We sell gadgets online under our own brand, and I want a folding camera quadcopter for people who've never flown one. Think gardens and parks on calm days, ages 14 and up. It should hold its spot when they let go of the sticks, and send 720p video to a phone. The camera has to look anywhere from 10 degrees below the horizon to straight down; setting that before take-off is fine. Plan on 150,000 a year, at a factory cost under $18 with the battery.

Folded, it has to fit a 160 x 185 x 65 mm space in the mailer, and weigh under 200 g. I want 13 minutes in the air, on a 3.7 V supply and about 21 W. Keep the rotors to 5,900 rpm at most, because screaming little propellers get us bad reviews. Couriers will drop it, so the boxed aircraft must survive a 1 m fall and still fly. Returns kill our margin: a customer must be able to change a propeller with a small screwdriver and swap the battery without tools, and must not be able to put the battery in wrong. It charges from a 5 V USB phone charger, and the battery has to pass UN 38.3 or nobody will ship it.

The factory is a normal consumer-products outfit. It has sheet metal, plastics and rubber moulding, turning and milling, die casting, wire forming, cold heading, stamping, foam cutting, plating, printing and electronics assembly within reach, plus the usual catalogue suppliers. Show me a layout before you commit to tooling.

# The design

**Slow rotors decide the size**

I start with the 5,900 rpm cap. At a fixed speed, the thrust of similar propellers goes with the fourth power of diameter. A 144 mm propeller gives about 1.5 times the weight at that speed. Scaled to 120 mm it would give 1.5 x (120/144)^4 = 0.72 of the weight, and never leave the ground. So I need four two-blade propellers of 144 mm, and the fold must hide them.

Mass matters more than the 200 g limit suggests. Hover power rises with weight to the power 1.5, so 200 g on the same cell would cut the flight from 11 minutes to about 8, with a fifth of the cell kept back. I aim for 165 g. Each rotor then lifts 41 g, or 0.40 N, and the ideal power through a 72 mm radius disc is 1.3 W. I allow 2.2 W at the shaft: 4.5 mN m at 4,700 rpm.

Brushless motors would last longer, but each needs a three-phase driver, and I doubt that $18 leaves room for four. A brushed coreless motor of 8.5 x 20 mm needs one transistor. It gives 0.87 mN m continuously, far too little to turn this propeller directly, so I gear it down 75:12. That makes 0.87 x 6.25 x 0.9 = 4.9 mN m against 4.5 in hover. The peak is 1.25 x 6.25 x 0.9 = 7.0 mN m.

Fixed ring guards are out. A ring round a 144 mm disc can't fold beside a hull within 160 mm. That leaves the propellers open, and an age limit doesn't keep fingers and eyes out of them. The arms must take clip-on guards that come off for folding; their weight and their room in the mailer have to be worked out. The model that follows has neither these guards nor the larger cell, deeper bay, stronger motors, reworked blades and moulded letters named further down, and it can't be released before they are all in.

**Folding four propellers beside one hull**

Arms could fold upward on horizontal hinges, or sweep round on vertical ones. With a horizontal hinge, the peak thrust of 0.61 N at 46 mm puts 28 N mm on the catch, and every hard landing adds to it. With a vertical hinge the fork carries thrust, and the catch sees only the rotor's 7 N mm. I choose vertical.

Fixed outriggers carry the pivots. The front arms swing back through 108 degrees and lie outside; the rear arms swing forward through 130 degrees and lie inside. Folded, the rotor axes are 58 and 39 mm from the centre plane, so the blades lie side by side along the hull. Open, the front and rear discs on one side are 152 mm apart at their centres, 8 mm between tips. The rear discs pass 3.6 mm outside the tail in plan.

The rear arms sit 10 mm higher than the front ones. The seam between the shells climbs with them from 22 to 32 mm above the floor. At the tail that is over the battery bay's roof at 28.5 mm, so the bay's mouth lies wholly in the lower hull. All four propellers stay at one height. If the front ones sat 10 mm lower, their blades would run at about 38 mm where the cover stands about 40 mm high. The front gears therefore have longer stems.

Each arm root turns on a 6 mm post between two leaves, with 0.2 mm of vertical play. The pivot screw pulls the upper leaf onto the post's end, not onto the arm, so tightening it can't lock the fold. An acetal leaf spring drops into one notch when folded and another when open. It presses with 5.2 N on the way between them, and needs about 60 N mm to leave a notch, over eight times the rotor's torque.

**The drive**

The gear is acetal and the pinion nylon, of module 0.3, on 13.05 mm centres. The motor socket and both bearing seats are in one arm moulding, so no screwed joint lies between them. A 2 mm stainless shaft, cold-headed, runs in two MR52 ball bearings. The tooth force at peak is 7 / 11.25 = 0.62 N, or 0.66 N along the 20° line of pressure, and the overhang raises that to about 1.2 N at the upper bearing, which is light work against a static rating of about 50 N. Ribs in the leg cradle the motor's lower end, because the socket holds only 6.6 mm of its 20 mm.

Two flats drive the propeller, so its screw carries no torque in either direction of turn. A plated ABS dome snaps over the screw and comes off with a fingernail. One diagonal has mirrored propellers; otherwise the aircraft would spin. Its arms and legs are mirrored too, because they fold the other way round.

**Mouldings**

At 150,000 a year the plastics are all injection-moulded. Hull, cover, arms, legs, camera drum and battery case are ABS, 1 to 1.35 mm thick over most of their skin, with about a degree of draft. The arms and legs need no slides; the hull needs one from the tail for the tunnel, and the cover one for the brow. Propellers are polypropylene, which bends in a crash. Light windows are red polycarbonate. Foam pads are die-cut. To hold cost, all four corners share one pinion, spring, dome and pair of lenses, and one 1.7 x 5 mm screw does all 30 places.

**Cameras and electronics**

A satellite receiver wanders by metres, which is no use over a lawn. A small camera in the belly watches the ground instead, and a barometer under foam holds the height. The front camera sits in a drum across the nose, turned by hand against two O-rings from 7 to 93 degrees down. A servo would add cost and mass for something that can be set before take-off.

The flight board lies above the battery, with a separate video board ahead of it. Each arm's motor and lamp leads cross the pivot axis under the post, gripped by a cleat on each side, so folding only bends them. They end in a 3 A plug, against 2.1 A at full throttle. A blocked motor would draw 5.4 A, so the controller cuts all four when one stays at its 2.5 A limit for 0.3 s.

**The battery**

A built-in cell would save a case, but the customer has to swap it. The pack slides out of the tail. Its upper corners are bevelled, to stop it at the mouth when it's upside down. The micro-USB socket is on its inner end, so it can only charge outside the aircraft. The 1.3 Ah cell lies in a welded case with foam in front of it and on top, and a board with fuse, protection and charger. The charger gives 0.5 A, which fills the cell in about three hours. At 1 A it would shed (5 - 3.7) x 1 = 1.3 W inside the closed case; at 0.5 A it sheds half of that.

**Assembly and service**

Bearings, shaft, gear, motor and lamp go into each arm, then the leg closes it. Cameras, video board and flight board drop into the hull, the arms go onto their posts, and the leads are plugged. The cover brings the springs down with it. Propellers, domes and battery come last. With the propellers off and the cover's eight screws out, any arm can be lifted out and unplugged.

**Check against the brief**

- Folded space: met without the guards, with the blades turned along the hull, 145 x 164 x 57 mm over pods, blade tips, feet and domes, against 160 x 185 x 65 mm.
- Under 200 g: estimated at 165 g, without the guards, the larger cell and the stronger motors, which have to share the remaining 35 g; to be weighed.
- 13 minutes at 3.7 V and 21 W: missed. 1.3 x 3.7 / 21 gives 13.7 minutes, only by using the whole cell, which leaves nothing to land on. With a fifth of it kept back, 11 minutes remain. The pack needs a larger one in a bay deepened toward the ground, and the arms need stronger motors. The present ones' 9% of spare torque carries 15 g more. At that weight hover takes 21 x (180/165)^1.5 = 24 W, and 13 minutes with a fifth of the cell kept back take 24 x 13/60 / (3.7 x 0.8) = 1.76 Ah. Going by the present cell's 28 g, that adds 10 g and leaves 5 g for four guards and the motors' added weight together. At the full 200 g it would take 28 W and 2.05 Ah, and leave them 19 g. So the 21 W is missed, and the buyer has to decide on that with the layout, before tooling. To be tested, and the target most at risk.
- 5,900 rpm: the calculated peak on a full cell, with no margin. So the controller works out each rotor's speed from its motor's voltage and current, and holds it to that limit, which the stronger motors will need all the more. Motors of one batch differ, so the final test counts each rotor's speed optically, and the controller stores the correction; to be tested.
- Camera angle: 7 to 93 degrees as drawn. With the lower stop right at straight down, moulding tolerance could cost a degree, so the hull stops the lens ring 3 degrees past it; to be tested.
- 720p video and holding its spot: the front camera is a 720p module; both to be tested in flight.
- Propeller change with a screwdriver: met, one screw under the dome. But both hands fit every rotor, so propellers and arms need moulded letters, which aren't in the model yet.
- Battery: tool-free swap is met. The micro-USB socket and the charger are on the battery board; 5 V charging, and how warm the closed case gets, are to be tested. Upside down, the pack's corners foul the bay's mouth by only about 0.5 mm at first, so the deeper bay must get larger bevels, and the one way in is to be tested against a hard push. UN 38.3 is to be tested.
- 1 m boxed drop: to be tested. The space leaves (65 - 57)/2 = 4 mm of travel above and below, so the stop averages at least 1000/4 = 250 times the weight, or 400 N. A tray, not yet drawn, has to put that on the hull and not on the domes and rotor bearings.
- $18: not costed; it has to be priced before tooling, with the guards, larger cell and stronger motors. Brushed motors, the hand-set camera, shared corner parts and the single screw serve it.

Some weak spots stay open. Thrust falls to an estimated 1.3 times the weight at 3.7 V, so this is a calm-day aircraft. Continuous motor torque is only 9% above hover. Both figures are for 165 g and the present motors; the guards and the larger cell would lower them, which is why the motors must be stronger. At 5,900 rpm even those lift only 1.5 x 165/200 = 1.24 times a 200 g aircraft, so the blades have to be worked out again for the final weight. Brush life is to be tested too, since worn motors come back as returns. The propellers must be turned out of each other's way before the arms swing, and the front arms must open first; a quick-start card in the box has to show that.

design.py (build123d, millimetres) builds the pieces and their assembly, and ends with product, the parts list, where each made piece names the folder of its shop programs. Its other words: bodies: what moves as one, the first standing still; joins: how the copies of a body hold; joints: a tree, each at 0 in the pose drawn; after: joints that move first; holds_by: the pair that keeps a setting, or hand, or load; flexible: thin and springy; stops: copies that meet at the end of a range; couples: gears, screws, belts and cables; followers: pushed along until they touch; cables: drawn only; order: each copy with the way it comes from, and how far; show: about six seconds of the product at work; comes_out: pulls right out; bends: pressed aside as the other moves; limbs: a latch, tab or flap that bends as part of its piece; yearly: how many are made in a year; spec: the ratings, loads, sizes and flows of such a product; drives: what moves each axis; balances: it walks, flies, swims or balances. Part 1 of 3:

FILE: design.py
"""JD-folding dual-camera quadcopter, folded. The nose points to -y, so the aircraft's left is +x."""
import functools
import math
from collections import namedtuple

from build123d import *

# ---------------------------------------------------------------- mouldings and screws
WALL, SKIN = 1.2, 1.35            # arms; hull and top cover
DRAFT = 1.0                      # outer walls
RIB_DRAFT = 0.6                  # ribs, bosses, slides
SCREW_D, SCREW_LENGTH = 1.7, 5   # one thread-forming screw throughout
PILOT_D, CLEAR_D, HEAD_ROOM_D = 1.3, 2.1, 3.7
BOSS_D, CUP_D = 3.7, 5.8
CRUSH = 0.1                      # by which a seat's ribs stand into what they grip

# ---------------------------------------------------------------- fuselage
SEAM = 22                        # between hull and top cover, at the nose
RISE = 10                        # the rear seam, outriggers and arms lie this much higher
RAMP = (-24, 18)                 # the seam climbs between these
NOSE, CHIN, MOUTH = -69.5, -67.3, 44
BROW = 25.8                      # underside of the nose's overhang
BELLY, BILGE = 11, 19.5          # the hull's sides lean in below the bilge
CHIN_LOW, CHIN_R, BELLY_FRONT = 13, 6, -48
# half width, y, lean-in at the belly
PLAN = [(18.3, NOSE, 2), (20.3, -58, 2.2), (22.3, -46, 2.5), (23.5, -30, 2.5), (23.8, -10, 2.5), (23.5, 10, 2.5),
        (22.8, 25, 2), (21.5, 38, 1), (19.5, 46, 1), (15.5, 54, 1), (8.5, 58.4, 1), (0, 59.7, 1)]
# y, crease x and z, crown over the crease, x and z at which the shoulder runs out, its bulge
ROOF = [(-72, 16.8, 31, 0.3, 21, 28.2, 0.1), (-61, 17.9, 36, 0.9, 22.3, 29.6, 0.3), (-50, 18.3, 39.4, 1.4, 24, 30.2, 0.6),
        (-39, 18.3, 41.6, 1.8, 25, 32.6, 0.6), (-28, 18.2, 43.1, 1.9, 25.5, 34.8, 0.5), (-17, 18, 44.4, 1.8, 25.8, 36.6, 0.3),
        (-6, 17.7, 45.7, 1.7, 25.8, 38.2, 0.2), (5, 17.3, 46.9, 1.6, 25.8, 39.5, 0.2), (16, 16.9, 48, 1.5, 25.5, 40.6, 0.2),
        (27, 16.2, 48.9, 1.3, 25, 41.6, 0.2), (38, 14.6, 49.3, 1.1, 24, 42, 0.2), (50, 12, 49, 0.8, 22.5, 41.6, 0.2),
        (62, 9, 47.8, 0.5, 20, 40.6, 0.2)]
STRIP_W, STRIP_Z, STRIP_H, STRIP_SEAT = 33.2, 28.9, 4.2, -68.1      # light strip's pocket in the brow
NOSE_LAMP_X, NOSE_WINDOW = 11, (9, 3)
BUTTON_Y, BUTTON_D, BUTTON_ROOT, BUTTON_NECK, BUTTON_TOP = -31.5, 8.2, -24, 4.2, 44.6
SLIT = 1
CHIN_SLIT_X, CHEEK_SLIT_Y = 13.3, -65.2
CHIN_SEAM_X, SEAM_W, RELIEF = 16.4, 0.4, 0.3         # fine seams down the chin; depth of these and of the cheeks' panels
CHEEK_PANEL, CHEEK_PANEL_R = (-65.4, -34), 2.2       # from y, to y; its rounded upper corners
ARCH_TOP, ARCH_R = 23.4, 2.2                         # rounded top of the camera's opening

# ---------------------------------------------------------------- outriggers and folds (z from the local seam)
FORK_R, FORK_TOP, FORK_BOTTOM, FORK_CHAMFER, FORK_HEEL = 9, 9.5, -4.4, 1.7, 1.4
SLOT_TOP, SLOT_BOTTOM = 6, -2.4
POST_D, POST_TOP, POST_SHOULDER_D = 6, 7, 9
RECESS_D, RECESS_FLOOR = 4.2, 8
SEAT_Z, SEAT_PADS, SEAT_PAD_R = -0.05, (14, 155), 7.5  # the arm's root rests on the post's shoulder and two pads
LEAD_WAY = [(-6, -6), (6, -6), (6, 3.4), (1, 0.9), (-6, 0.9)]      # the post's foot is cut away here, for the leads to cross the axis
FORK_CLEAT, LEAD_Z, LEAD_BEND = (15.5, -0.7), -1.2, 3
TIE_R, DETENT_ANGLE = 23.2, 8    # screw that ties the shells in each outrigger; its boss carries the detent's leaf
NOTCH_R, NOTCH_LENGTH, NOTCH_DEPTH = 7, 2.2, 1         # square V in the top of the arm's root
NOSE_R, NOSE_LENGTH, PRELOAD = 0.7, 1.7, 0.25          # the leaf's nose, and how far it is bent when seated
LEAF_W, LEAF_T, LEAF_Z, SLEEVE_D, SLEEVE_BOTTOM = 6, (1.7, 0.8), 5.95, 6, 3      # LEAF_T: at the root and at the nose, which lifts clear of the cover
LEAF_PLAY = 0.1                  # on each side of the leaf, which rises and drops between two guides

# folded, opened: the arm's angle from its outrigger; stretch: by which the arm is longer at its root; bight: middle of its leads' bend when folded
Station = namedtuple("Station", "name x y z inward folded opened reach stretch bight hand")
FRONT_PIVOT, FRONT_SWEEP, FRONT_FOLD = (46, -51.5), 30, (77, 185, 36, 0, (0.9, -2.7))
REAR_PIVOT, REAR_SWEEP, REAR_FOLD = (48.3, 54.3), 40, (38, 168, 44.5, 3.5, (2.7, -2.2))
STATIONS = [Station("front left", *FRONT_PIVOT, SEAM, 180 - FRONT_SWEEP, *FRONT_FOLD, 1),
            Station("front right", -FRONT_PIVOT[0], FRONT_PIVOT[1], SEAM, FRONT_SWEEP, *FRONT_FOLD, -1),
            Station("rear left", *REAR_PIVOT, SEAM + RISE, 180 + REAR_SWEEP, *REAR_FOLD, -1),
            Station("rear right", -REAR_PIVOT[0], REAR_PIVOT[1], SEAM + RISE, -REAR_SWEEP, *REAR_FOLD, 1)]
FRONT, REAR = STATIONS[:2], STATIONS[2:]
A, B = [s for s in STATIONS if s.hand > 0], [s for s in STATIONS if s.hand < 0]      # the two diagonals

# ---------------------------------------------------------------- arm (x from a front arm's pivot, z from its underside)
ARM_LENGTH, ARM_TOP, ARM_CHAMFER, ROOT_R = 42.5, 5.8, 1.3, 8.8
ROOT_WALL = 2
LUG = (-6.7, -9.7)               # corner of the open stop
FLANK_ROOT, FLANK_POD = 5.8, 6.9
POD_R, POD_TOP, LOBE_R = 13.9, 12, 5.8
DECK_BOTTOM, DECK_TOP = 6.6, 7.8
MODULE, GEAR_TEETH, PINION_TEETH, SHIFT, BACKLASH = 0.3, 75, 12, 0.3, 0.05
RATIO = GEAR_TEETH / PINION_TEETH
MOTOR_X = ARM_LENGTH - MODULE * (GEAR_TEETH + PINION_TEETH) / 2
MOTOR_D, MOTOR_LENGTH, MOTOR_SHAFT_D, MOTOR_SHAFT_OUT = 8.5, 20, 1, 5.5      # 8520 coreless motor
BEARING_BORE, BEARING_D, BEARING_W, INNER_RING_D = 2, 5, 2.5, 3              # MR52ZZ
TOWER_D, TOWER_BOTTOM, TOWER_RIBS, BEARING_TOP = 7.8, -3, 3.6, 6.5
GEAR_FACE, GEAR_HOLES, GEAR_HOLE_D, GEAR_HOLE_R, GEAR_HOLE_PHASE = 2.5, 6, 3.6, 6.1, 42
STEM_D, STEM_BLEND = 5, 0.8
SPIGOT_D, SPIGOT_FLAT, SPIGOT_H, SPIGOT_PLAY = 4.7, 1.85, 4, 0.04
GATE_RELIEF = (1.2, 0.4)         # groove in the floor of the propeller's socket, for the stub of the gear's gate
SHAFT_D, KNURL_D, KNURL_LENGTH, SHAFT_HEAD = BEARING_BORE, 1.9, 6.5, (2.9, 0.8)
END_PLAY = 0.15                  # set by a gauge as the gear is pressed on
PINION_LENGTH, PINION_BORE, MOTOR_KNURL_D = 3.6, MOTOR_SHAFT_D - 0.02, 1.08
COVER_SCREWS = [(17, -1.5), (ARM_LENGTH, 9.2), (ARM_LENGTH, -9.2)]
COVER_T, COVER_SEAT, CUP_TOP = 1.6, -0.7, 0.5
POD_WINDOW = (10, 5.6)
DECK_VENT, DECK_VENT_D, LEG_VENT = (37.8, 7.6), 4.2, (33.6, 37.2, 2)
CLEAT_AT, CLEAT_W, CLEAT_Z = (17.6, 2.8), 1.8, (1, 3.6)                      # tapered slot that grips the leads
GUIDE_X, GUIDE_GAP, GUIDE_BOTTOM = (8.5, 10.4), 2.1, -2                      # two fingers that aim the leads at the pivot
CRADLE_X, CRADLE_H = 2.9, 3.5                                                # ribs in the leg round the motor's lower end
LAMP_X, LAMP_BOARD, LAMP_PAD = 47.5, (10, 6.4, 1), (3.3, 1)
LEG_X, LEG_BOTTOM, LEG_WALL, LEG_FLOOR = 27.3, -19, 1.1, 1.5
LEG_ENDS = ((6.6, 52.5, 4.6), (6.3, 33, 3.4))     # top and bottom: nose radius, x and half width of the back
LEG_WINDOW = (39, 50.3, 2.1)                        # from x, to x, half width
FOOT_D = 4.6                                        # the rear feet are longer by the rise

# ---------------------------------------------------------------- propeller (z from the hub's underside)
HUB_Z = 46.4
PROP_R, TIP_CORNER = 72, 3
HUB_D, HUB_H, HUB_EDGE = 10.6, 5.2, 0.25
# radius, half chord, height of the chord's middle, blade angle, thickness
BLADE = [(3, 3.9, 2.6, 22, 2.1), (10, 6.1, 2.5, 19, 1.8), (17, 8.3, 2.3, 18, 1.55), (24, 9.3, 2.2, 17, 1.4), (31, 8.7, 2.3, 16.5, 1.3),
         (38, 7.9, 2.5, 16, 1.2), (45, 7.3, 2.6, 15, 1.15), (52, 6.7, 2.7, 14, 1.1), (59, 6.2, 2.8, 13, 1.05), (66, 5.7, 2.9, 12, 1),
         (73, 5.2, 3, 11, 1)]
CAMBER, TRAILING_EDGE = 0.045, 0.35
AEROFOIL = [(0.02, 0.46), (0.08, 0.78), (0.3, 1), (0.6, 0.93), (0.88, 0.7)]       # share of the chord from the nose, share of the thickness
ROOT_BLEND = [(3.6, 3.8, 2.55, 21, 3.1), (7.4, 4.6, 2.55, 20, 1.2)]               # collar between hub and blade, in rows like the blade's
DOME_D, DOME_H, DOME_BORE = 9.8, 5.4, 5.8
# two legs of the dome snap into windows of the hub
SNAP_X, SNAP_W, SNAP_LENGTH, SNAP_BARB, SNAP_LEDGE = (3, 4), 2, 5.1, 0.35, 3.9
NAIL_NOTCH = 0.5

# ---------------------------------------------------------------- cameras (the drum's lens looks along its -y)
TILT_AT, TILT_DRAWN, TILT_RANGE = (0, -60.5, 18.8), 33, (7, 93)
DRUM_R, DRUM_HALF, SNOUT_HALF, SNOUT_END = 6.2, 7.5, (6, 3.8), 6.3
RING_D, RING_T, RING_BORE, GLASS_D, GLASS_T = 15.6, 1.5, 7.2, 9, 0.5
TRUNNION_D, TRUNNION_END, FRICTION_CORD, WELL_HALF = 3, 10, 1, 8.35
WELL_BACK = TILT_AT[1] + RING_D / 2 + 0.44           # stops the lens ring 3 degrees past straight down
CAMERA_SIDE, CAMERA_BODY, BARREL_D, BARREL_LENGTH = 6.5, 3, 5, 3.5
CAMERA_BACK = -0.4                                                           # the front module's back in the drum
BELLY_CAMERA_Y = -43

# ---------------------------------------------------------------- battery and boards
PACK_FRONT, PACK_END, PACK_SEAM, PACK_WALL, PACK_PLAY = -23.5, 58, 20.5, 1, 0.2
BAY_HALF, BAY_FLOOR, BAY_ROOF = 17.3, 12.3, 28.5     # at the mouth; the bay narrows forward by its draft
BAY_FRAMES, RAIL_END = (-19, 17), 35
BAY_KEY = 3.2                                        # bevel of the bay's upper corners: upside down, the pack stops at the mouth
CELL, CELL_Y, CELL_Z = (30, 48, 10), 19.1, 15.2
CELL_FRONT, CELL_BACK = CELL_Y - CELL[1] / 2, CELL_Y + CELL[1] / 2
CELL_FOAM, BULKHEAD_Y, BULKHEAD_TOP = (24, 8, 2.5), CELL_FRONT - 1.8, 24  # pads before and above the cell; the wall between cell and board
DIRECTOR = (0.5, 0.3)                                # width and height of the ridge that melts in the weld
GRIP_ANGLES, GRIP_D, GRIP_H = (28, 34, 40, 46), 1.3, 6.5
LATCH_W, LATCH_T, LATCH_TIP, LATCH_ROOT, LATCH_FACE, LATCH_BARB = 12, 1.4, 40.6, 55, 42.2, 0.8
BARB_X, BARB_W, LATCH_STOP_Y, LATCH_SWING = 3.9, 3.6, 45.5, 4.7
PACK_BOARD, PACK_BOARD_Y, CELL_PAD = (30, 14, 1), -15.3, (6.8, 4.7)
PACK_PINS = [(12.3, -11.2), (-12.3, -11.2), (10, 49), (-10, 49)]
USB_X, CHARGER_AT, BLADE_PITCH, BLADE_Z, CHARGE_LAMP_Y = 10, (-10, -18.2), 5, 23.4, 6
PLUG_Y, PLUG_BODY, PLUG_EAR, PLUG_SEAT_TOP = PACK_FRONT - 0.4, (11, 4), (7, 1.2), 25      # the blade plug; its ears (reach, thickness) slide into the hull
FLIGHT_BOARD, FLIGHT_AT = (32, 62, 1), (0, -6, 33)
FLIGHT_SCREWS = [(x, y) for y in BAY_FRAMES for x in (12.5, -12.5)]
ARM_SOCKET_X, ARM_SOCKET_Y = 16.6, {"front": -9, "rear": 6}
LINK_SOCKET_X, BAROMETER_AT, ANTENNA_AT = 10, (0, -3), (-5.4, 21.2)
VIDEO_BOARD, VIDEO_AT = (36.5, 26.5, 1), (0, -42.5, 25.5)
VIDEO_SCREWS, VIDEO_RESTS = [(14.5, -33), (-14.5, -33)], [(13, -53.5), (-13, -53.5)]
FRONT_FLEX_Y, BELLY_FLEX_X, VIDEO_SOCKET_AT, MODULE_AT = -54.8, 17.5, (-13.3, -49), (0, -38.5)      # mouths of the cameras' sockets, of the link's
AERIAL, RADIO_AERIAL_Y, VIDEO_AERIAL_AT = (15.4, 6.4, 0.3), 48, (8.8, -39.5)
NOSE_BOARD, NOSE_BOARD_Y, NOSE_PADS = (30.2, 5, 1), -63.4, (4.4, 7.6)
SWITCH_H, KEY_H, KEY_TRAVEL, KEY_GAP = 1.9, 0.6, 0.15, 0.3
BUTTON_HINGE, BUTTON_SWING = 0.95, 3.4               # thickness of the tongue's neck; degrees until the key is home


def tan(degrees):
    return math.tan(math.radians(degrees))


def polar(r, degrees):
    return r * math.cos(math.radians(degrees)), r * math.sin(math.radians(degrees))


TIE_AT = polar(TIE_R, DETENT_ANGLE)


# ================================================================ features
def outline(points, z=0):
    return Face(Wire.make_polygon([(x, y, z) for x, y in points]))


def corners(x0, x1, y0, y1):
    return [(x0, y0), (x1, y0), (x1, y1), (x0, y1)]


def block(x0, x1, y0, y1, z0, z1):
    return Solid.make_box(x1 - x0, y1 - y0, z1 - z0, Plane((x0, y0, z0)))


def shrunk(points, by):
    """A polygon with every side moved inward."""
    turn = math.copysign(1, sum(a[0] * b[1] - a[1] * b[0] for a, b in zip(points, points[1:] + points[:1])))
    moved = []
    for k, p in enumerate(points):
        a, b = (Vector(p) - Vector(points[k - 1])).normalized(), (Vector(points[(k + 1) % len(points)]) - Vector(p)).normalized()
        mitre = (a + b) / (1 + a.dot(b)) * by * turn
        moved.append((p[0] - mitre.Y, p[1] + mitre.X))
    return moved


def rib(points, root, tip, draft=RIB_DRAFT):
    """A polygon drawn at its root, drafted toward its tip."""
    far = shrunk(points, abs(tip - root) * tan(draft))
    return Solid.make_loft([outline(points, root).outer_wire(), outline(far, tip).outer_wire()], ruled=True)


def boss(at, root, tip, d, draft=RIB_DRAFT):
    """A round boss, or the pin of a hole, with diameter d at its tip."""
    plane, height = Plane((*at, root), z_dir=(0, 0, tip - root)), abs(tip - root)
    return Solid.make_cone(d / 2 + height * tan(draft), d / 2, height, plane) if draft else Solid.make_cylinder(d / 2, height, plane)


def pin(at, z0, z1, d):
    return boss(at, z0, z1, d, 0)


def lead_in(at, mouth, inward, d, size=0.3):
    """The chamfer at a bore's mouth."""
    return boss(at, mouth - inward * 0.1, mouth + inward * size, d, 45)


def ribbed_seat(at, mouth, floor, d, ribs=6):
    """The pin of a seat that grips a part of diameter d between sharp crush ribs, with their lead-in."""
    crest, lean = d / 2 - CRUSH, abs(floor - mouth) / 2 * tan(DRAFT)
    ridge = Solid.make_loft([outline([(r, 0), (r + 0.6, -0.42), (r + 0.6, 0.42)], z).outer_wire() for r, z in ((crest + lean, mouth), (crest - lean, floor))], ruled=True)
    seat = boss(at, mouth, floor, d + 0.1, DRAFT).cut(*[Pos(*at) * Rotation(0, 0, 360 * (k + 0.5) / ribs) * ridge for k in range(ribs)])
    return seat.fuse(lead_in(at, mouth, math.copysign(1, floor - mouth), d - 2 * CRUSH - 0.1, 0.5))


def across(points, half=90):
    """A side view (y, z), run across the aircraft."""
    return Solid.extrude(Face(Wire.make_polygon([(-half, y, z) for y, z in points])), (2 * half, 0, 0))


def handed(points, hand):
    return [(x, hand * y) for x, y in points]


def both_sides(solid):
    return [solid, solid.mirror(Plane.YZ)]


def fork_place(s):
    """The outrigger's frame: on the pivot, at the seam, +x toward the fuselage."""
    return Location((s.x, s.y, s.z), (0, 0, s.inward))


def detent_place(s):
    return fork_place(s) * Rotation(0, 0, s.hand * DETENT_ANGLE)


def arm_heading(s):
    return s.inward - s.hand * s.folded


def root_place(s):
    return Location((s.x, s.y, s.z), (0, 0, arm_heading(s)))


def arm_place(s):
    return root_place(s) * Pos(s.stretch, 0, 0)


def fold_range(s):
    return s.opened - s.folded


# ================================================================ the fuselage's skin
def seam_height(y):
    return SEAM + RISE * min(max((y - RAMP[0]) / (RAMP[1] - RAMP[0]), 0), 1)


def seam_side(side):
    """All that lies above (1) or below (-1) the seam."""
    far = SEAM + side * 80
    return across([(-120, far), (-120, SEAM), (RAMP[0], SEAM), (RAMP[1], SEAM + RISE), (120, SEAM + RISE), (120, far)])


def plan_wire(z, inset, side, front):
    """The fuselage's outline at height z: widest at the seam, drafted away from it on that side."""
    rows = PLAN + [(-x, y, lean) for x, y, lean in PLAN[-2::-1]]
    points = []
    for k, (x, y, lean) in enumerate(rows):
        along = (Vector(rows[min(k + 1, len(rows) - 1)][:2]) - Vector(rows[max(k - 1, 0)][:2])).normalized()
        off = inset + side * (z - seam_height(y)) * tan(DRAFT) + lean * max(BILGE - z, 0) / (BILGE - BELLY) * (side < 0)
        if y == NOSE:
            nose = front + side * (z - SEAM) * tan(DRAFT)
            points.append(Vector(x + (nose - y) * along.X / along.Y - off / along.Y, nose, z))
        else:
            points.append(Vector(x - off * along.Y, y + off * along.X, z))
    run = [sum(math.dist(a[:2], b[:2]) for a, b in zip(rows[:k], rows[1:k + 1])) for k in range(len(rows))]
    return Wire([Edge.make_spline(points, parameters=run), Edge.make_line(points[-1], points[0])])


def roof_wire(row, inset):
    y, x, z, crown, x_out, z_out, bulge = row
    crease, out = Vector(x - 0.4 * inset, y, z - 1.05 * inset), Vector(x_out - 0.8 * inset, y, z_out - 0.7 * inset)
    along = (out - crease).normalized()
    middle, foot = (crease + out) / 2 + Vector(-along.Z, 0, along.X) * bulge, Vector(30, y, 15)
    left = lambda p: Vector(-p.X, p.Y, p.Z)
    return Wire([Edge.make_line(foot, out), Edge.make_three_point_arc(out, middle, crease),
                 Edge.make_three_point_arc(crease, (0, y, crease.Z + crown), left(crease)),
                 Edge.make_three_point_arc(left(crease), left(middle), left(out)), Edge.make_line(left(out), left(foot)),
                 Edge.make_line(left(foot), foot)])


def fork_wire(z, r, reach):
    return Wire([Edge.make_three_point_arc((0, r, z), (-r, 0, z), (0, -r, z)), Edge.make_line((0, -r, z), (reach, -r, z)),
                 Edge.make_line((reach, -r, z), (reach, r, z)), Edge.make_line((reach, r, z), (0, r, z))])


def outrigger(s, side, inset):
    """The upper (1) or lower (-1) half of an outrigger, or the room in it."""
    radius = lambda z: FORK_R - inset - side * z * tan(DRAFT)
    if side > 0:
        knee, top = FORK_TOP - FORK_CHAMFER - 0.4 * inset, FORK_TOP - inset
        levels = [(-1, radius(-1)), (knee, radius(knee)), (top, radius(knee) - (top - knee))]
    else:
        floor = FORK_BOTTOM + (SLOT_BOTTOM - FORK_BOTTOM) * inset / SKIN
        knee = floor + FORK_HEEL
        heel = [(floor, radius(floor))] if inset else [(floor, radius(knee) - FORK_HEEL), (knee, radius(knee))]
        levels = [*heel, (1, radius(1))]
    return fork_place(s) * Solid.make_loft([fork_wire(z, r, s.reach + inset) for z, r in levels], ruled=True)


def fork_slot(s, side):
    """The gap in which the arm swings; its two ends are the stops."""
    c, n = polar(1, s.folded)
    taper = (FLANK_POD - FLANK_ROOT) / (MOTOR_X + s.stretch)
    shut = (FLANK_ROOT + FORK_R * (c + taper * n)) / (n - taper * c) + 0.03
    c, n = polar(1, s.opened - 180)
    spread = lambda y: (-LUG[0] + y * n) / c + 0.15
    points = handed([(-12, -12), (shut, -12), (shut, -6), (spread(6), 6), (spread(12), 12), (-12, 12)], s.hand)
    return fork_place(s) * rib(points, 0, SLOT_TOP if side > 0 else SLOT_BOTTOM, 3)


@functools.cache
def cover_body(inset):
    """The top cover as one solid; with an inset, the room in it."""
    front = CHIN + inset if inset else NOSE
    sides = Solid.make_loft([plan_wire(z, inset, 1, front) for z in (SEAM - 3, 56)], ruled=True)
    roof = Solid.make_loft([roof_wire(row, inset) for row in ROOF])
    return (sides & roof).fuse(*[outrigger(s, 1, inset) for s in STATIONS])


def bay_level(y, level, play=0.0):
    """Height of the bay's floor or roof at y."""
    inward = 1 if level == BAY_FLOOR else -1
    return level + inward * ((MOUTH - y) * tan(RIB_DRAFT) + play)


def bay_half(y):
    return BAY_HALF - (MOUTH - y) * tan(RIB_DRAFT)


def along_bay(section, start, end):
    """A solid from y to y through section(half width, height of the floor, height of the roof), which gives its points (x, z)."""
    return Solid.make_loft([Wire.make_polygon([(x, y, z) for x, z in section(bay_half(y), bay_level(y, BAY_FLOOR), bay_level(y, BAY_ROOF))]) for y in (start, end)], ruled=True)


def bevelled(half, low, high, bevel):
    right = [(half, low), (half, high - bevel), (half - bevel, high)]
    return right + [(-x, z) for x, z in right[::-1]]


def bay(end=MOUTH + 1):
    """The battery's tunnel."""
    return along_bay(lambda half, low, high: bevelled(half, low, high, BAY_KEY), PACK_FRONT - 1, end)


def tail_cut(inset=0.0, end=70):
    """Under the tail the battery's end takes the hull's place."""
    y = MOUTH - inset
    return across([(y - 30 * tan(DRAFT) * (inset > 0), 0), (y, bay_level(y, BAY_ROOF) + inset), (end, bay_level(end, BAY_ROOF) + inset), (end, 0)], 22)


def hull_sides(inset):
    return Solid.make_loft([plan_wire(z, inset, -1, NOSE - 1) for z in (BELLY - 1, BILGE, SEAM + RISE + 3)], ruled=True)


def hull_profile(inset):
    """Chin and belly, run across the aircraft."""
    chin = lambda z: (-30, CHIN + inset + (SEAM - z) * tan(DRAFT), z)
    view = Face(Wire.make_polygon([chin(40), chin(CHIN_LOW + inset), (-30, BELLY_FRONT, BELLY + inset), (-30, 70, BELLY + inset), (-30, 70, 40)]))
    return Solid.extrude(view.fillet_2d(CHIN_R - inset, [min(view.vertices(), key=lambda v: v.Y + v.Z)]), (60, 0, 0))


@functools.cache
def hull_body(inset):
    """The lower hull as one solid; with an inset, the room in it."""
    return (hull_sides(inset) & hull_profile(inset)).cut(tail_cut(inset)).fuse(*[outrigger(s, -1, inset) for s in STATIONS])


def chin_relief():
    """The fine seams down the chin, and the sunk panels of the cheeks, which run round the roots of the front outriggers."""
    seam = rib(corners(CHIN_SEAM_X - SEAM_W / 2 - 0.1, CHIN_SEAM_X + SEAM_W / 2 + 0.1, NOSE, CHIN + CHIN_R), BELLY, SEAM + 1).cut(hull_profile(RELIEF))
    (front, back), top = CHEEK_PANEL, BILGE - 0.2
    view = Face(Wire.make_polygon([(15, y, z) for y, z in ((front - 0.4, BELLY - 0.5), (front, top), (back, top), (back + 0.4, BELLY - 0.5))]))
    view = view.fillet_2d(CHEEK_PANEL_R, view.vertices().group_by(Axis.Z)[-1])
    panel = Solid.extrude(view, (12, 0, 0)).cut(hull_sides(RELIEF)).cut(outrigger(FRONT[0], -1, 0))
    return [*both_sides(seam), *both_sides(panel)]


def chin_openings():
    """The camera's well and the slits between chin and cheeks."""
    spread = (SEAM - TILT_AT[2]) * tan(RIB_DRAFT)
    well = rib(corners(-WELL_HALF - spread, WELL_HALF + spread, NOSE - 2, WELL_BACK), SEAM, BELLY - 1)
    return [well, *both_sides(rib(corners(CHIN_SLIT_X - SLIT / 2 - 0.1, CHIN_SLIT_X + SLIT / 2 + 0.1, NOSE - 2, -63), SEAM, BELLY))]


def cheek_slits():
    return both_sides(rib(corners(16.5, 21, CHEEK_SLIT_Y - SLIT / 2, CHEEK_SLIT_Y + SLIT / 2), SEAM, SEAM + 3))


def camera_arch():
    view = Face(Wire.make_polygon([(x, NOSE - 1, z) for x, z in corners(-WELL_HALF - 0.1, WELL_HALF + 0.1, SEAM - 3, ARCH_TOP)]))
    return Solid.extrude(view.fillet_2d(ARCH_R, view.vertices().group_by(Axis.Z)[-1]), (0, CHIN + SKIN + 1.5 - NOSE, 0))


def lead_window(s):
    """Opening in the lower leaf, through which the mould forms the post's overhang."""
    return fork_place(s) * (boss((0, 0), FORK_BOTTOM - 1, 0, POST_D + 0.2, 3) & rib(handed(shrunk(LEAD_WAY, -0.1), s.hand), FORK_BOTTOM - 1.5, 0.5, DRAFT))


def cleat(at, y0, y1, root, tip, floor):
    """A wall from y0 to y1 with a tapered slot, open at its tip, into which the four leads are wedged."""
    x, y = at
    return rib(corners(x - 0.65, x + 0.65, y0, y1), root, tip, DRAFT).cut(rib(corners(x - 2, x + 2, y - CLEAT_W / 2, y + CLEAT_W / 2), tip, floor, 4))


def under_roof(solids):
    """Ribs and bosses end inside the top cover's wall."""
    return [solid & cover_body(SKIN / 2) for solid in solids]


def make_top_cover():
    with BuildPart() as cover:
        add(cover_body(0))
        add(cover_body(SKIN), mode=Mode.SUBTRACT)
        add([seam_side(-1), *[fork_slot(s, 1) for s in STATIONS]], mode=Mode.SUBTRACT)
        # brow, with the pocket of the light strip and two lamp windows
        add([block(-25, 25, NOSE - 1, CHIN, SEAM - 1, BROW), *cheek_slits(), camera_arch()], mode=Mode.SUBTRACT)
        with BuildSketch(Plane.XZ.offset(-STRIP_SEAT)):
            with Locations((0, STRIP_Z)):
                Rectangle(STRIP_W, STRIP_H)
        extrude(amount=3, mode=Mode.SUBTRACT)
        with BuildSketch(Plane.XZ.offset(-STRIP_SEAT)):
            with Locations((NOSE_LAMP_X, STRIP_Z), (-NOSE_LAMP_X, STRIP_Z)):
                Rectangle(*NOSE_WINDOW)
        extrude(amount=-3, mode=Mode.SUBTRACT)
        # power button: a tongue in a keyhole slot, and its moulded symbol
        with BuildSketch(Plane.XY.offset(BUTTON_TOP - 3)):
            with Locations((0, BUTTON_Y)):
                Circle(BUTTON_D / 2 + SLIT)
                Rectangle(BUTTON_NECK + 2 * SLIT, BUTTON_ROOT - BUTTON_Y, align=(Align.CENTER, Align.MIN))
                Circle(BUTTON_D / 2, mode=Mode.SUBTRACT)
                Rectangle(BUTTON_NECK, BUTTON_D, align=(Align.CENTER, Align.MIN), mode=Mode.SUBTRACT)
        extrude(amount=6, mode=Mode.SUBTRACT)
        with BuildSketch(Location((0, BUTTON_Y, BUTTON_TOP - 0.3), (7.5, 0, 0))):
            Circle(2.8)
            Circle(2.1, mode=Mode.SUBTRACT)
            Rectangle(2.6, 3, align=(Align.CENTER, Align.MIN), mode=Mode.SUBTRACT)
            with Locations((0, 1.3)):
                Rectangle(0.7, 3.4)
        extrude(amount=1, dir=(0, 0, 1), mode=Mode.SUBTRACT)
        # its neck is thinned from below, and a finger reaches down to the switch
        neck = BUTTON_NECK / 2 + SLIT / 2
        add(cover_body(BUTTON_HINGE) & block(-neck, neck, BUTTON_Y + BUTTON_D / 2 - 0.6, BUTTON_ROOT, BUTTON_TOP - 3, BUTTON_TOP + 3), mode=Mode.SUBTRACT)
        add(boss((0, BUTTON_Y), BUTTON_TOP - 0.8, FLIGHT_AT[2] + FLIGHT_BOARD[2] + SWITCH_H + KEY_H + KEY_GAP, 2, DRAFT))
        # fingers that close the trunnion seats
        y, z = TILT_AT[1:]
        add(under_roof(both_sides(rib(corners(WELL_HALF + 0.1, WELL_HALF + 2, y - 1.5, y + 1.5), 38, z + TRUNNION_D / 2 + 0.1))))
        # in each outrigger: the pivot's socket, two guides of the detent's leaf, the boss of the tie screw
        inside = FORK_TOP - SKIN / 2
        add([solid for s in STATIONS for solid in (
            fork_place(s) * boss((0, 0), inside, ARM_TOP + 0.15, POST_SHOULDER_D - 0.4),
            *[detent_place(s) * rib(handed(corners(FORK_R - 1, FORK_R + 2.5, LEAF_W / 2 + LEAF_PLAY, LEAF_W / 2 + LEAF_PLAY + 1), side), inside, SLOT_TOP + 0.1) for side in (1, -1)],
            fork_place(s) * boss((TIE_AT[0], s.hand * TIE_AT[1]), inside, 0, BOSS_D))])
        add([fork_place(s) * hole for s in STATIONS for hole in (
            pin((0, 0), ARM_TOP, POST_TOP, POST_D + 0.1), pin((0, 0), POST_TOP, RECESS_FLOOR, CLEAR_D),
            boss((0, 0), FORK_TOP + 1, RECESS_FLOOR, RECESS_D, DRAFT), pin((TIE_AT[0], s.hand * TIE_AT[1]), 0, SCREW_LENGTH, PILOT_D),
            boss((TIE_AT[0], s.hand * TIE_AT[1]), SCREW_LENGTH, FORK_TOP - SKIN, PILOT_D - 0.2, DRAFT))], mode=Mode.SUBTRACT)
    return cover.part


def make_lower_hull():
    floor = BELLY + SKIN / 2
    roof_top = lambda y: bay_level(y, BAY_ROOF) + SKIN
    with BuildPart() as hull:
        add(hull_body(0))
        add(hull_body(SKIN), mode=Mode.SUBTRACT)
        add([seam_side(1), *[fork_slot(s, -1) for s in STATIONS]], mode=Mode.SUBTRACT)
        add(chin_relief(), mode=Mode.SUBTRACT)
        # battery tunnel: two frames, guide rails and a roof that carries the flight board
        front = PACK_FRONT + 1
        frames = [rib(corners(-26, 26, y - 0.9, y + 0.9), BELLY, 34) & across([(front, 0), (front, roof_top(front)), (MOUTH, roof_top(MOUTH)), (MOUTH, 0)])
                  for y in BAY_FRAMES]
        gusset = rib(corners(-24, 24, RAMP[0], RAMP[1]), seam_height(BAY_FRAMES[0]) - 2, 32, 40).fuse(block(-26, 26, -30, 30, 0, seam_height(BAY_FRAMES[0]) - 2))
        well = rib(corners(-WELL_HALF - 1.55, WELL_HALF + 1.55, NOSE, WELL_BACK + 1.5), BELLY, SEAM)
        add([solid & hull_body(SKIN / 2) for solid in (frames[0] & gusset.fuse(block(-19, 19, -30, 0, 0, 32)), frames[1], well)])
        add(along_bay(lambda half, low, high: bevelled(half - 0.3, high - BAY_KEY, high + SKIN, BAY_KEY - 0.85), front, MOUTH - 0.5))
        add(rib([(-18, front), (18, front), (18.6, RAIL_END), (-18.6, RAIL_END)], floor, BELLY + 4.2))
        add([boss(at, BAY_ROOF - 1, FLIGHT_AT[2], BOSS_D + 0.4) for at in FLIGHT_SCREWS])
        add(bay(), mode=Mode.SUBTRACT)
        with BuildSketch(Plane.XY.offset(BAY_ROOF - 2)):
            with Locations((0, front)):
                RectangleRounded(14, 11, 1.5)
            with Locations((0, 0.5)):
                RectangleRounded(24, 24, 3)
            with Locations((0, 30.5)):
                RectangleRounded(24, 18, 3)
        extrude(amount=4, mode=Mode.SUBTRACT)
        # belly: vents, the windows of the battery's latch, the pocket of the downward camera
        with BuildSketch(Plane.XY.offset(BELLY - 1)):
            with Locations((0, 6)):
                with GridLocations(5, 8, 5, 6):
                    Rectangle(2, 5)
            with Locations((BARB_X, LATCH_FACE + 0.25), (-BARB_X, LATCH_FACE + 0.25)):
                Rectangle(BARB_W + 1, 3, align=(Align.CENTER, Align.MAX))
        extrude(amount=3, mode=Mode.SUBTRACT)
        half, seat = CAMERA_SIDE / 2 + 0.1, BELLY + BARREL_LENGTH + 0.2
        add([rib(corners(-half - SKIN, half + SKIN, BELLY_CAMERA_Y - half - SKIN, BELLY_CAMERA_Y + half + SKIN), floor, seat + 2),
             *[boss(at, floor, VIDEO_AT[2], BOSS_D) for at in VIDEO_SCREWS],
             *[boss(at, floor + 0.7, VIDEO_AT[2], 1.8) for at in VIDEO_RESTS]])
        add([block(-half, half, BELLY_CAMERA_Y - half, BELLY_CAMERA_Y + half, seat, seat + 3), boss((0, BELLY_CAMERA_Y), BELLY - 1, seat, BARREL_D + 0.3, 3),
             *[pin(at, VIDEO_AT[2] - 4.8, VIDEO_AT[2], PILOT_D) for at in VIDEO_SCREWS],
             *[boss(at, BELLY - 1, VIDEO_AT[2] - 5.8, 1.8) for at in VIDEO_SCREWS],
             *[pin(at, BAY_ROOF - 1, FLIGHT_AT[2], PILOT_D) for at in FLIGHT_SCREWS]], mode=Mode.SUBTRACT)
        # channel that takes the push and pull on the blade plug, braced to the camera's pocket
        (wide, deep), (reach, ear), back = PLUG_BODY, PLUG_EAR, PLUG_Y - PLUG_BODY[1]
        add([rib(corners(-reach - 1.6, reach + 1.6, back - 1.5, back + ear + 1.5), floor, PLUG_SEAT_TOP),
             *both_sides(across([(back - 0.6, floor), (back - 0.6, SEAM + 1), (BELLY_CAMERA_Y + half + 0.6, seat + 1.5), (BELLY_CAMERA_Y + half + 0.6, floor)])
                         & rib(corners(half - 0.4, half + 0.8, BELLY_CAMERA_Y, back), floor, SEAM + 2))])
        right = [(reach + 0.2, back - 0.11), (reach + 0.2, back + ear + 0.11), (wide / 2 + 0.2, back + ear + 0.11), (wide / 2 + 0.2, back + deep)]
        room = right + [(-x, y) for x, y in right[::-1]]
        add([rib(room, PLUG_SEAT_TOP, BELLY + SKIN), rib(shrunk(room, -0.3), PLUG_SEAT_TOP, PLUG_SEAT_TOP - 0.5, 35)], mode=Mode.SUBTRACT)
        # two slotted posts carry the nose lamps' board
        end, (_, high, thick) = NOSE_BOARD[0] / 2, NOSE_BOARD
        post = rib(corners(end - 1, end + 1.2, NOSE, NOSE_BOARD_Y + 1.25), BELLY, STRIP_Z + 1)
        add(both_sides(post.cut(block(0, 20, NOSE - 1, NOSE_BOARD_Y - thick - 1.05, SEAM, 40)) & hull_body(SKIN / 2)))
        add(rib(corners(-end - 0.1, end + 0.1, NOSE_BOARD_Y - thick - 0.1, NOSE_BOARD_Y + 0.1), STRIP_Z + 1, STRIP_Z - high / 2), mode=Mode.SUBTRACT)
        # chin: camera well, slits, trunnion seats
        add(chin_openings(), mode=Mode.SUBTRACT)
        with BuildSketch(Plane.YZ):
            with Locations(TILT_AT[1:]):
                Circle(TRUNNION_D / 2 + 0.1)
                Trapezoid(TRUNNION_D + 0.4, 4, 90 - math.degrees(math.atan(0.1 / 4)), rotation=180, align=(Align.CENTER, Align.MAX))
        extrude(amount=TRUNNION_END + 0.5, both=True, mode=Mode.SUBTRACT)
        # in each outrigger: pivot post on its half shoulder, two pads, the leads' cleat, the cup of the tie screw
        base, (x, y) = SLOT_BOTTOM - 0.5, FORK_CLEAT
        add([fork_place(s) * solid for s in STATIONS for solid in (
            boss((0, 0), base, SEAT_Z, POST_SHOULDER_D).cut(rib(handed(shrunk(LEAD_WAY, -0.3), s.hand), 1, base - 1, DRAFT)),
            boss((0, 0), base, POST_TOP - 0.3, POST_D - 0.1), boss((0, 0), POST_TOP - 0.3, POST_TOP, POST_D - 0.7, 45),
            *[boss(polar(SEAT_PAD_R, s.hand * angle), base, SEAT_Z, 1.5) for angle in SEAT_PADS],
            cleat((x, s.hand * y), s.hand * y - 2.2, s.hand * y + 2.2, base, 1, LEAD_Z - 1),
            boss((TIE_AT[0], s.hand * TIE_AT[1]), base, 0, CUP_D))])
        add([solid for s in STATIONS for solid in (
            fork_place(s) * pin((0, 0), RECESS_FLOOR - SCREW_LENGTH - 1.3, POST_TOP, PILOT_D), lead_window(s),
            fork_place(s) * boss((TIE_AT[0], s.hand * TIE_AT[1]), FORK_BOTTOM - 1, -SKIN, HEAD_ROOM_D),
            fork_place(s) * pin((TIE_AT[0], s.hand * TIE_AT[1]), -SKIN, 0, CLEAR_D))], mode=Mode.SUBTRACT)
    return hull.part


def make_light_strip():
    """Lies flat; its back is z = 0."""
    with BuildPart() as strip:
        with BuildSketch():
            Rectangle(STRIP_W - 0.2, STRIP_H - 0.2)
        extrude(amount=WALL, taper=DRAFT)
    return strip.part


# ================================================================ arms
def arm_plan(s, inset=0.0):
    root, end = -s.stretch, MOTOR_X + 2
    outer, inner = (FLANK_POD + LUG[1]) / (MOTOR_X - root - LUG[0]), (FLANK_POD - FLANK_ROOT) / (MOTOR_X - root)
    return shrunk([(root + LUG[0], LUG[1]), (end, -FLANK_POD - 2 * outer), (end, FLANK_POD + 2 * inner), (root, FLANK_ROOT), (root + LUG[0], 0)], inset)


def arm_beam(s, inset):
    """The channel between root and pod, with the chamfer of its outer edge; with an inset, the room in it."""
    beam, corner = rib(arm_plan(s, inset), 0, ARM_TOP - inset, DRAFT), (LUG[0] - s.stretch, LUG[1])
    flank = Plane((*corner, 0), x_dir=(MOTOR_X - corner[0], -FLANK_POD - LUG[1], 0), z_dir=(0, 0, 1))
    knee = ARM_TOP - ARM_CHAMFER - 1.3 * inset
    wedge = Solid.extrude(Face(Wire.make_polygon([(-5, -1, knee - 1), (-5, 4, knee + 4), (-5, -1, knee + 4)])), (55, 0, 0))
    return beam.cut(flank.location * wedge)


def vee(tip, top, length):
    """A radial ridge or notch with flanks at 45 degrees, on the detent's circle."""
    x, half = NOTCH_R - length / 2, top - tip
    return Face(Wire.make_polygon([(x, 0, tip), (x, half, top), (x, -half, top)]))


def detent_notches(s):
    """One for the folded arm, one for the open arm."""
    notch = Solid.extrude(vee(ARM_TOP - NOTCH_DEPTH, ARM_TOP + 0.2, NOTCH_LENGTH), (NOTCH_LENGTH, 0, 0))
    return [Pos(-s.stretch, 0) * Rotation(0, 0, DETENT_ANGLE + angle) * notch for angle in (s.folded, s.opened)]


def pod_window():
    return rib(corners(ARM_LENGTH + 10.5, ARM_LENGTH + 16, -POD_WINDOW[0] / 2, POD_WINDOW[0] / 2), 0, POD_WINDOW[1], 3)


def cone(at, z0, z1, r, draft=RIB_DRAFT):
    """A drafted round with radius r at z0."""
    return boss(at, z0, z1, 2 * (r - abs(z1 - z0) * tan(draft)), draft)


def drum(at, r):
    """The pod or its lobe, with the rim's edge broken."""
    top = r - POD_TOP * tan(RIB_DRAFT)
    side = Face(Wire.make_polygon([(0, 0, 0), (r, 0, 0), (top, 0, POD_TOP - 0.3), (top - 0.3, 0, POD_TOP), (0, 0, POD_TOP)]))
    return Pos(*at) * Solid.revolve(side, 360, Axis.Z)


def arm_body(s):
    """The arm of that station, for the diagonal A."""
    root, rotor, motor = (-s.stretch, 0), (ARM_LENGTH, 0), (MOTOR_X, 0)
    with BuildPart() as arm:
        add([arm_beam(s, 0), cone(root, 0, ARM_TOP, ROOT_R, DRAFT), drum(rotor, POD_R), drum(motor, LOBE_R)])
        # hollow from below: channel, root and pod; the gear's well from above
        keep = [cone(root, ARM_TOP, -1, ROOT_R - 0.3), cone(motor, DECK_TOP, -1, LOBE_R - 0.3), pin(rotor, -1, DECK_TOP, 2 * POD_R - 0.6)]
        add([arm_beam(s, WALL).cut(*keep), cone(root, 0, ARM_TOP - ROOT_WALL, ROOT_R - ROOT_WALL).cut(cone(root, ARM_TOP, -1, POST_SHOULDER_D / 2)),
             cone(rotor, 0, DECK_BOTTOM, POD_R - WALL).cut(keep[1]),
             cone(rotor, POD_TOP, DECK_TOP, POD_R - 1.4), cone(motor, POD_TOP, DECK_TOP, LOBE_R - 1.4)], mode=Mode.SUBTRACT)
        # bearing tower, screw bosses, the two guides of the lamp board
        width, _, thick = LAMP_BOARD
        guide = rib(corners(LAMP_X - 1.2, LAMP_X + thick + 1.2, width / 2 - 0.7, width / 2 + 1.2), DECK_BOTTOM + 0.5, 0.3)
        add([boss(rotor, DECK_BOTTOM + 0.5, TOWER_BOTTOM, TOWER_D), guide, guide.mirror(Plane.XZ),
             boss(COVER_SCREWS[0], ARM_TOP - 0.5, CUP_TOP, BOSS_D, DRAFT), *[boss(at, DECK_BOTTOM + 0.5, CUP_TOP, BOSS_D, DRAFT) for at in COVER_SCREWS[1:]]])
        # ribs from the tower to the pod's wall and to the motor's socket; the leads' cleat and their guide at the root
        add([rib(corners(ARM_LENGTH - 0.55, ARM_LENGTH + 0.55, 0.8 - POD_R, POD_R - 0.8), DECK_BOTTOM + 0.5, TOWER_RIBS, DRAFT),
             rib(corners(MOTOR_X, ARM_LENGTH, -0.6, 0.6), DECK_BOTTOM + 0.5, 0.5, DRAFT),
             cleat(CLEAT_AT, COVER_SCREWS[0][1], FLANK_ROOT - 0.2, ARM_TOP - 0.5, *CLEAT_Z),
             *[Pos(*root) * rib(handed(corners(x, GUIDE_X[1], GUIDE_GAP / 2 - 0.05, GUIDE_GAP / 2 + 1.05), side), ARM_TOP - 0.5, bottom)
               for side in (1, -1) for x, bottom in ((GUIDE_X[0], GUIDE_BOTTOM), (ROOT_R - 1.2, 0))]])
        add([rib(corners(LAMP_X - 0.13, LAMP_X + thick + 0.13, -width / 2 - 0.2, width / 2 + 0.2), 0, DECK_BOTTOM),
             *[pin(at, 0, COVER_SEAT + SCREW_LENGTH + 0.55, PILOT_D) for at in COVER_SCREWS],
             pod_window(), *detent_notches(s)], mode=Mode.SUBTRACT)
        # pivot bore
        add([cone(root, 0, ARM_TOP, POST_D / 2 + 0.15), lead_in(root, 0, 1, POST_D + 0.28)], mode=Mode.SUBTRACT)
        # socket of the 8520 motor, slit for its leads, and the hole that the pinion passes
        add([ribbed_seat(motor, 0, DECK_BOTTOM, MOTOR_D, 4), pin(motor, DECK_BOTTOM, DECK_TOP, 4.8),
             rib(corners(MOTOR_X - LOBE_R - 1, MOTOR_X, -2, 2), 0, ARM_TOP - WALL)], mode=Mode.SUBTRACT)
        # seats of two MR52 bearings, which the shaft's head and the gear shut in
        add([boss(rotor, TOWER_BOTTOM, DECK_TOP, BEARING_D - 1.1, DRAFT), boss(rotor, DECK_TOP, BEARING_TOP, BEARING_D + 1, DRAFT),
             ribbed_seat(rotor, BEARING_TOP, BEARING_TOP - BEARING_W, BEARING_D),
             ribbed_seat(rotor, TOWER_BOTTOM, TOWER_BOTTOM + BEARING_W, BEARING_D)], mode=Mode.SUBTRACT)
        # the rotor's wash goes down through the deck, past the motor and out of the leg
        add([pin((DECK_VENT[0], side * DECK_VENT[1]), DECK_BOTTOM - 0.1, DECK_TOP, DECK_VENT_D) for side in (1, -1)], mode=Mode.SUBTRACT)
    return arm.part


def other_hand(part):
    with BuildPart() as mirrored:
        add(part)
        mirror(about=Plane.XZ, mode=Mode.REPLACE)
    return mirrored.part


def make_arm_a():
    return arm_body(FRONT[0])


def make_arm_b():
    return other_hand(make_arm_a())


def make_rear_arm_a():
    return arm_body(REAR[0])


def make_rear_arm_b():
    return other_hand(make_rear_arm_a())


LEAF_TIP, LEAF_ROOT = NOTCH_R - NOSE_LENGTH / 2, TIE_R - SLEEVE_D / 2


def make_detent_spring():
    """An acetal leaf on the tie screw's boss, drawn as moulded; x from the pivot, z from the seam.
    At 5.7 N/mm its nose presses with 1.1 N in a notch and 5.2 N between them; 60 N mm leave a notch."""
    post, ceiling = (TIE_R, 0), FORK_TOP - SKIN
    with BuildPart() as spring:
        with BuildSketch(Plane.XZ):
            Polygon((LEAF_TIP, LEAF_Z), (TIE_R, LEAF_Z), (TIE_R, LEAF_Z + LEAF_T[0]), (LEAF_ROOT, LEAF_Z + LEAF_T[0]), (LEAF_TIP, LEAF_Z + LEAF_T[1]), align=None)
        extrude(amount=LEAF_W / 2, both=True)
        chamfer(spring.edges().filter_by(Axis.X, reverse=True).filter_by(Axis.Y, reverse=True).filter_by_position(Axis.X, LEAF_TIP + 1, LEAF_ROOT).group_by(Axis.Z)[-1], 0.3)
        nose = vee(ARM_TOP - NOTCH_DEPTH - PRELOAD, LEAF_Z, NOSE_LENGTH)
        extrude(nose.fillet_2d(NOSE_R, [nose.vertices().sort_by(Axis.Z)[0]]), amount=NOSE_LENGTH, dir=(1, 0, 0))
        add([cone(post, LEAF_Z, z, SLEEVE_D / 2 + 0.1, DRAFT) for z in (ceiling, SLEEVE_BOTTOM)])
        add([boss(post, ceiling, 0, BOSS_D - 0.08), lead_in(post, ceiling, -1, BOSS_D)], mode=Mode.SUBTRACT)
    return spring.part


def leg_body(inset, top=0, bottom=LEG_BOTTOM):
    """The leg: round in front, sloping behind; with an inset, the room in it."""
    wires = []
    for z in (top, bottom):
        r, back, half = (a + (b - a) * (z + COVER_T) / (LEG_BOTTOM + COVER_T) for a, b in zip(*LEG_ENDS))
        r, back, half = r - inset, back - 1.45 * inset, half - 0.9 * inset
        x, y = polar(r, 80)
        wires.append(Wire([Edge.make_three_point_arc((LEG_X + x, y, z), (LEG_X - r, 0, z), (LEG_X + x, -y, z)), Edge.make_line((LEG_X + x, -y, z), (back, -half, z)),
                           Edge.make_line((back, -half, z), (back, half, z)), Edge.make_line((back, half, z), (LEG_X + x, y, z))]))
    return Solid.make_loft(wires, ruled=True)


def leg_opening(x0, x1, half):
    return block(x0, x1, -half, half, LEG_BOTTOM, 0)


def leg_cover(s):
    """Closes the arm of that station from below and houses the motor; the foot reaches to the floor."""
    root, drop, motor, motor_end, foot = (-s.stretch, 0), s.z, (MOTOR_X, 0), DECK_BOTTOM - MOTOR_LENGTH, (LEG_X, 0)
    with BuildPart() as cover:
        plate = rib(arm_plan(s, 0.1), 0, -COVER_T, 20).cut(
            pin(root, -3, 1, 2 * FORK_R + 0.8), Pos(*root) * block(-10, 13.4, -2.5, 10, -3, 1), Pos(*root) * block(-10, 5.5, -12, 0, -3, 1))
        add([plate, cone((ARM_LENGTH, 0), 0, -0.6, POD_R - 0.5, 3), cone((ARM_LENGTH, 0), -0.6, -COVER_T, POD_R - 0.55, 45), leg_body(0), boss(foot, LEG_BOTTOM, -drop, FOOT_D, 3)])
        fillet(cover.edges().group_by(Axis.Z)[0], 1)
        add([boss(at, -0.5, CUP_TOP, CUP_D) for at in COVER_SCREWS])
        add([leg_body(LEG_WALL, 1, LEG_BOTTOM + LEG_FLOOR), leg_opening(*LEG_WINDOW), leg_opening(*LEG_VENT),
             boss(foot, LEG_BOTTOM + 2, -drop + LEG_WALL, FOOT_D - 2 * LEG_WALL, 3)], mode=Mode.SUBTRACT)
        # four ribs cradle the motor's lower end, so that the mesh doesn't hang on the socket's grip alone
        top = motor_end + CRADLE_H
        room = [cone(motor, top, motor_end - 0.25, MOTOR_D / 2 + 0.07), lead_in(motor, top, -1, MOTOR_D, 0.8)]
        ribs = [rib(handed(corners(x - 0.55, x + 0.55, 2.1, 8), side), LEG_BOTTOM + 0.5, top) for x in (MOTOR_X - CRADLE_X, MOTOR_X + CRADLE_X) for side in (1, -1)]
        add([solid.cut(*room) & leg_body(LEG_WALL / 2) for solid in ribs])
        add([hole for at in COVER_SCREWS for hole in (boss(at, -3, COVER_SEAT, HEAD_ROOM_D), pin(at, COVER_SEAT, CUP_TOP, CLEAR_D))], mode=Mode.SUBTRACT)
    return cover.part


def make_front_leg_a():
    return leg_cover(FRONT[0])


def make_front_leg_b():
    return other_hand(leg_cover(FRONT[0]))


def make_rear_leg_a():
    return leg_cover(REAR[0])


def make_rear_leg_b():
    return other_hand(leg_cover(REAR[0]))


LEG_SLOPE = math.degrees(math.atan2(-COVER_T - LEG_BOTTOM, LEG_ENDS[0][1] - LEG_ENDS[1][1]))


def leg_back(x, inset=0.0):
    """Height of the leg's sloping back."""
    return -COVER_T + (x - LEG_ENDS[0][1] + 1.45 * inset) * tan(LEG_SLOPE)

def make_leg_lens():
    """In the arm's frame: a pane that fills the window, on a flange that lies inside the leg."""
    x0, x1, half = LEG_WINDOW
    with BuildPart() as lens:
        for grow, low, high, wide in ((-0.1, 0.1, LEG_WALL + 0.2, half - 0.1), (0.9, LEG_WALL, LEG_WALL + 0.9, half + 0.45)):
            with BuildSketch(Plane.XZ):
                a, b = x0 - grow, x1 + grow - 1.5 * (grow > 0)
                Polygon((a, leg_back(a, low)), (b, leg_back(b, low)), (b, leg_back(b, high)), (a, leg_back(a, high)), align=None)
            extrude(amount=wide, both=True)
    return lens.part


def make_pod_lens():
    """In the arm's frame: a piece of the pod's wall."""
    rotor = (ARM_LENGTH, 0)
    with BuildPart() as lens:
        add(cone(rotor, 0, POD_WINDOW[1], POD_R))
        add(cone(rotor, POD_WINDOW[1], 0, POD_R - WALL), mode=Mode.SUBTRACT)
        add(rib(corners(ARM_LENGTH + 10.5, ARM_LENGTH + 16, -POD_WINDOW[0] / 2 + 0.04, POD_WINDOW[0] / 2 - 0.04), 0, POD_WINDOW[1], 3), mode=Mode.INTERSECT)
    return lens.part


# ================================================================ rotor drive
def spur_profile(teeth, shift):
    """Involute teeth of 20 degrees, the first on +x."""
    pitch, pressure = MODULE * teeth / 2, math.radians(20)
    base, tip, root = pitch * math.cos(pressure), pitch + MODULE * (0.95 + shift), pitch - MODULE * (1.4 - shift)
    involute = lambda a: math.tan(a) - a
    thick = MODULE * (math.pi / 2 + 2 * shift * math.tan(pressure)) - BACKLASH
    half = lambda r: math.degrees(thick / 2 / pitch + involute(pressure) - involute(math.acos(min(base / r, 1))))
    radii, edges = (root, (root + tip) / 2, tip), []
    for k in range(teeth):
        at = 360 * k / teeth
        rising, falling = [polar(r, at - half(r)) for r in radii], [polar(r, at + half(r)) for r in radii[::-1]]
        edges += [Edge.make_three_point_arc(*rising), Edge.make_line(rising[-1], falling[0]), Edge.make_three_point_arc(*falling),
                  Edge.make_line(falling[-1], polar(root, at + 360 / teeth - half(root)))]
    return Face(Wire(edges))


def shaft_top(seam):
    return HUB_Z + HUB_H - SCREW_LENGTH - 0.6 - seam


def rotor_gear(seam):
    """z from the arm's underside; the stem drives the propeller by two flats, and the screw clamps it on the stem's end."""
    hub, top = BEARING_TOP + END_PLAY, HUB_Z + SPIGOT_H - seam
    shoulder = top - SPIGOT_H - 0.2
    with BuildPart() as gear:
        extrude(Plane.XY.offset(POD_TOP) * spur_profile(GEAR_TEETH, -SHIFT), amount=GEAR_FACE, dir=(0, 0, -1))
        add(cone((0, 0), POD_TOP - GEAR_FACE, POD_TOP - 1.3, 9.5, 3), mode=Mode.SUBTRACT)
        with BuildSketch(Plane.XY.offset(POD_TOP)):
            with PolarLocations(GEAR_HOLE_R, GEAR_HOLES, GEAR_HOLE_PHASE):
                Circle(GEAR_HOLE_D / 2)
        extrude(amount=-2, mode=Mode.SUBTRACT)
        add([boss((0, 0), POD_TOP - 0.5, shoulder, STEM_D), boss((0, 0), POD_TOP, POD_TOP + STEM_BLEND, STEM_D - 0.1, 45),
             boss((0, 0), POD_TOP - 0.5, hub + 0.9, STEM_D), boss((0, 0), hub + 0.9, hub, INNER_RING_D - 0.1, 45)])
        with BuildSketch(Plane.XY.offset(shoulder)):
            Circle(SPIGOT_D / 2)
            Rectangle(2 * SPIGOT_FLAT, SPIGOT_D + 1, mode=Mode.INTERSECT)
        extrude(amount=top - shoulder)
        chamfer(gear.edges().group_by(Axis.Z)[-1], 0.3)
        add([pin((0, 0), hub, shaft_top(seam) + 0.3, KNURL_D - 0.07), pin((0, 0), hub, top, PILOT_D),
             lead_in((0, 0), hub, 1, KNURL_D - 0.07, 0.2)], mode=Mode.SUBTRACT)
    return gear.part


def make_front_gear():
    return rotor_gear(SEAM)


def make_rear_gear():
    return rotor_gear(SEAM + RISE)


def shaft_profile(seam, stock=0.0):
    """(r, z) from the head to the knurled end; stock: left on the journal for grinding."""
    (head_d, head_h), top, step = SHAFT_HEAD, shaft_top(seam), BEARING_TOP + END_PLAY
    return [(0, TOWER_BOTTOM - head_h), (head_d / 2 - 0.2, TOWER_BOTTOM - head_h), (head_d / 2, TOWER_BOTTOM - head_h + 0.2), (head_d / 2, TOWER_BOTTOM),
            (SHAFT_D / 2 + stock, TOWER_BOTTOM), (SHAFT_D / 2 + stock, step - 0.15), (KNURL_D / 2, step + 0.1), (KNURL_D / 2, top - 0.3), (KNURL_D / 2 - 0.2, top), (0, top)]


def rotor_shaft(seam):
    with BuildPart() as shaft:
        with BuildSketch(Plane.XZ):
            Polygon(*shaft_profile(seam), align=None)
        revolve(axis=Axis.Z)
    return shaft.part


def make_front_shaft():
    return rotor_shaft(SEAM)


def make_rear_shaft():
    return rotor_shaft(SEAM + RISE)


def make_pinion():
    with BuildPart() as pinion:
        extrude(spur_profile(PINION_TEETH, SHIFT), amount=PINION_LENGTH, dir=(0, 0, 1))
        add([pin((0, 0), 0, PINION_LENGTH, PINION_BORE), lead_in((0, 0), 0, 1, PINION_BORE, 0.2)], mode=Mode.SUBTRACT)
    return pinion.part


def blade_edges(row, hand):
    """Leading edge, middle and trailing edge of the camber line, on the blade that points to -y; hand 1 turns clockwise."""
    r, half, z, angle, _ = row
    return [Vector(-hand * half, -r, z + half * tan(angle)), Vector(0, -r, z + 2 * half * CAMBER), Vector(hand * half, -r, z - half * tan(angle))]


def blade_section(row, hand):
    """An aerofoil about the camber line: round at the nose, thin at the trailing edge."""
    camber = Edge.make_three_point_arc(*blade_edges(row, hand))
    rows = [*AEROFOIL, (1, TRAILING_EDGE / row[4])]
    upper, lower = ([camber.position_at(along) + Vector(0, 0, side * share * row[4] / 2) for along, share in rows] for side in (1, -1))
    run = [math.sqrt(along) for along, _ in rows]
    skin = Edge.make_spline([*upper[::-1], camber.position_at(0), *lower], parameters=[1 + t for t in [-t for t in run[::-1]] + [0] + run])
    return Wire([skin, Edge.make_line(lower[-1], upper[-1])])
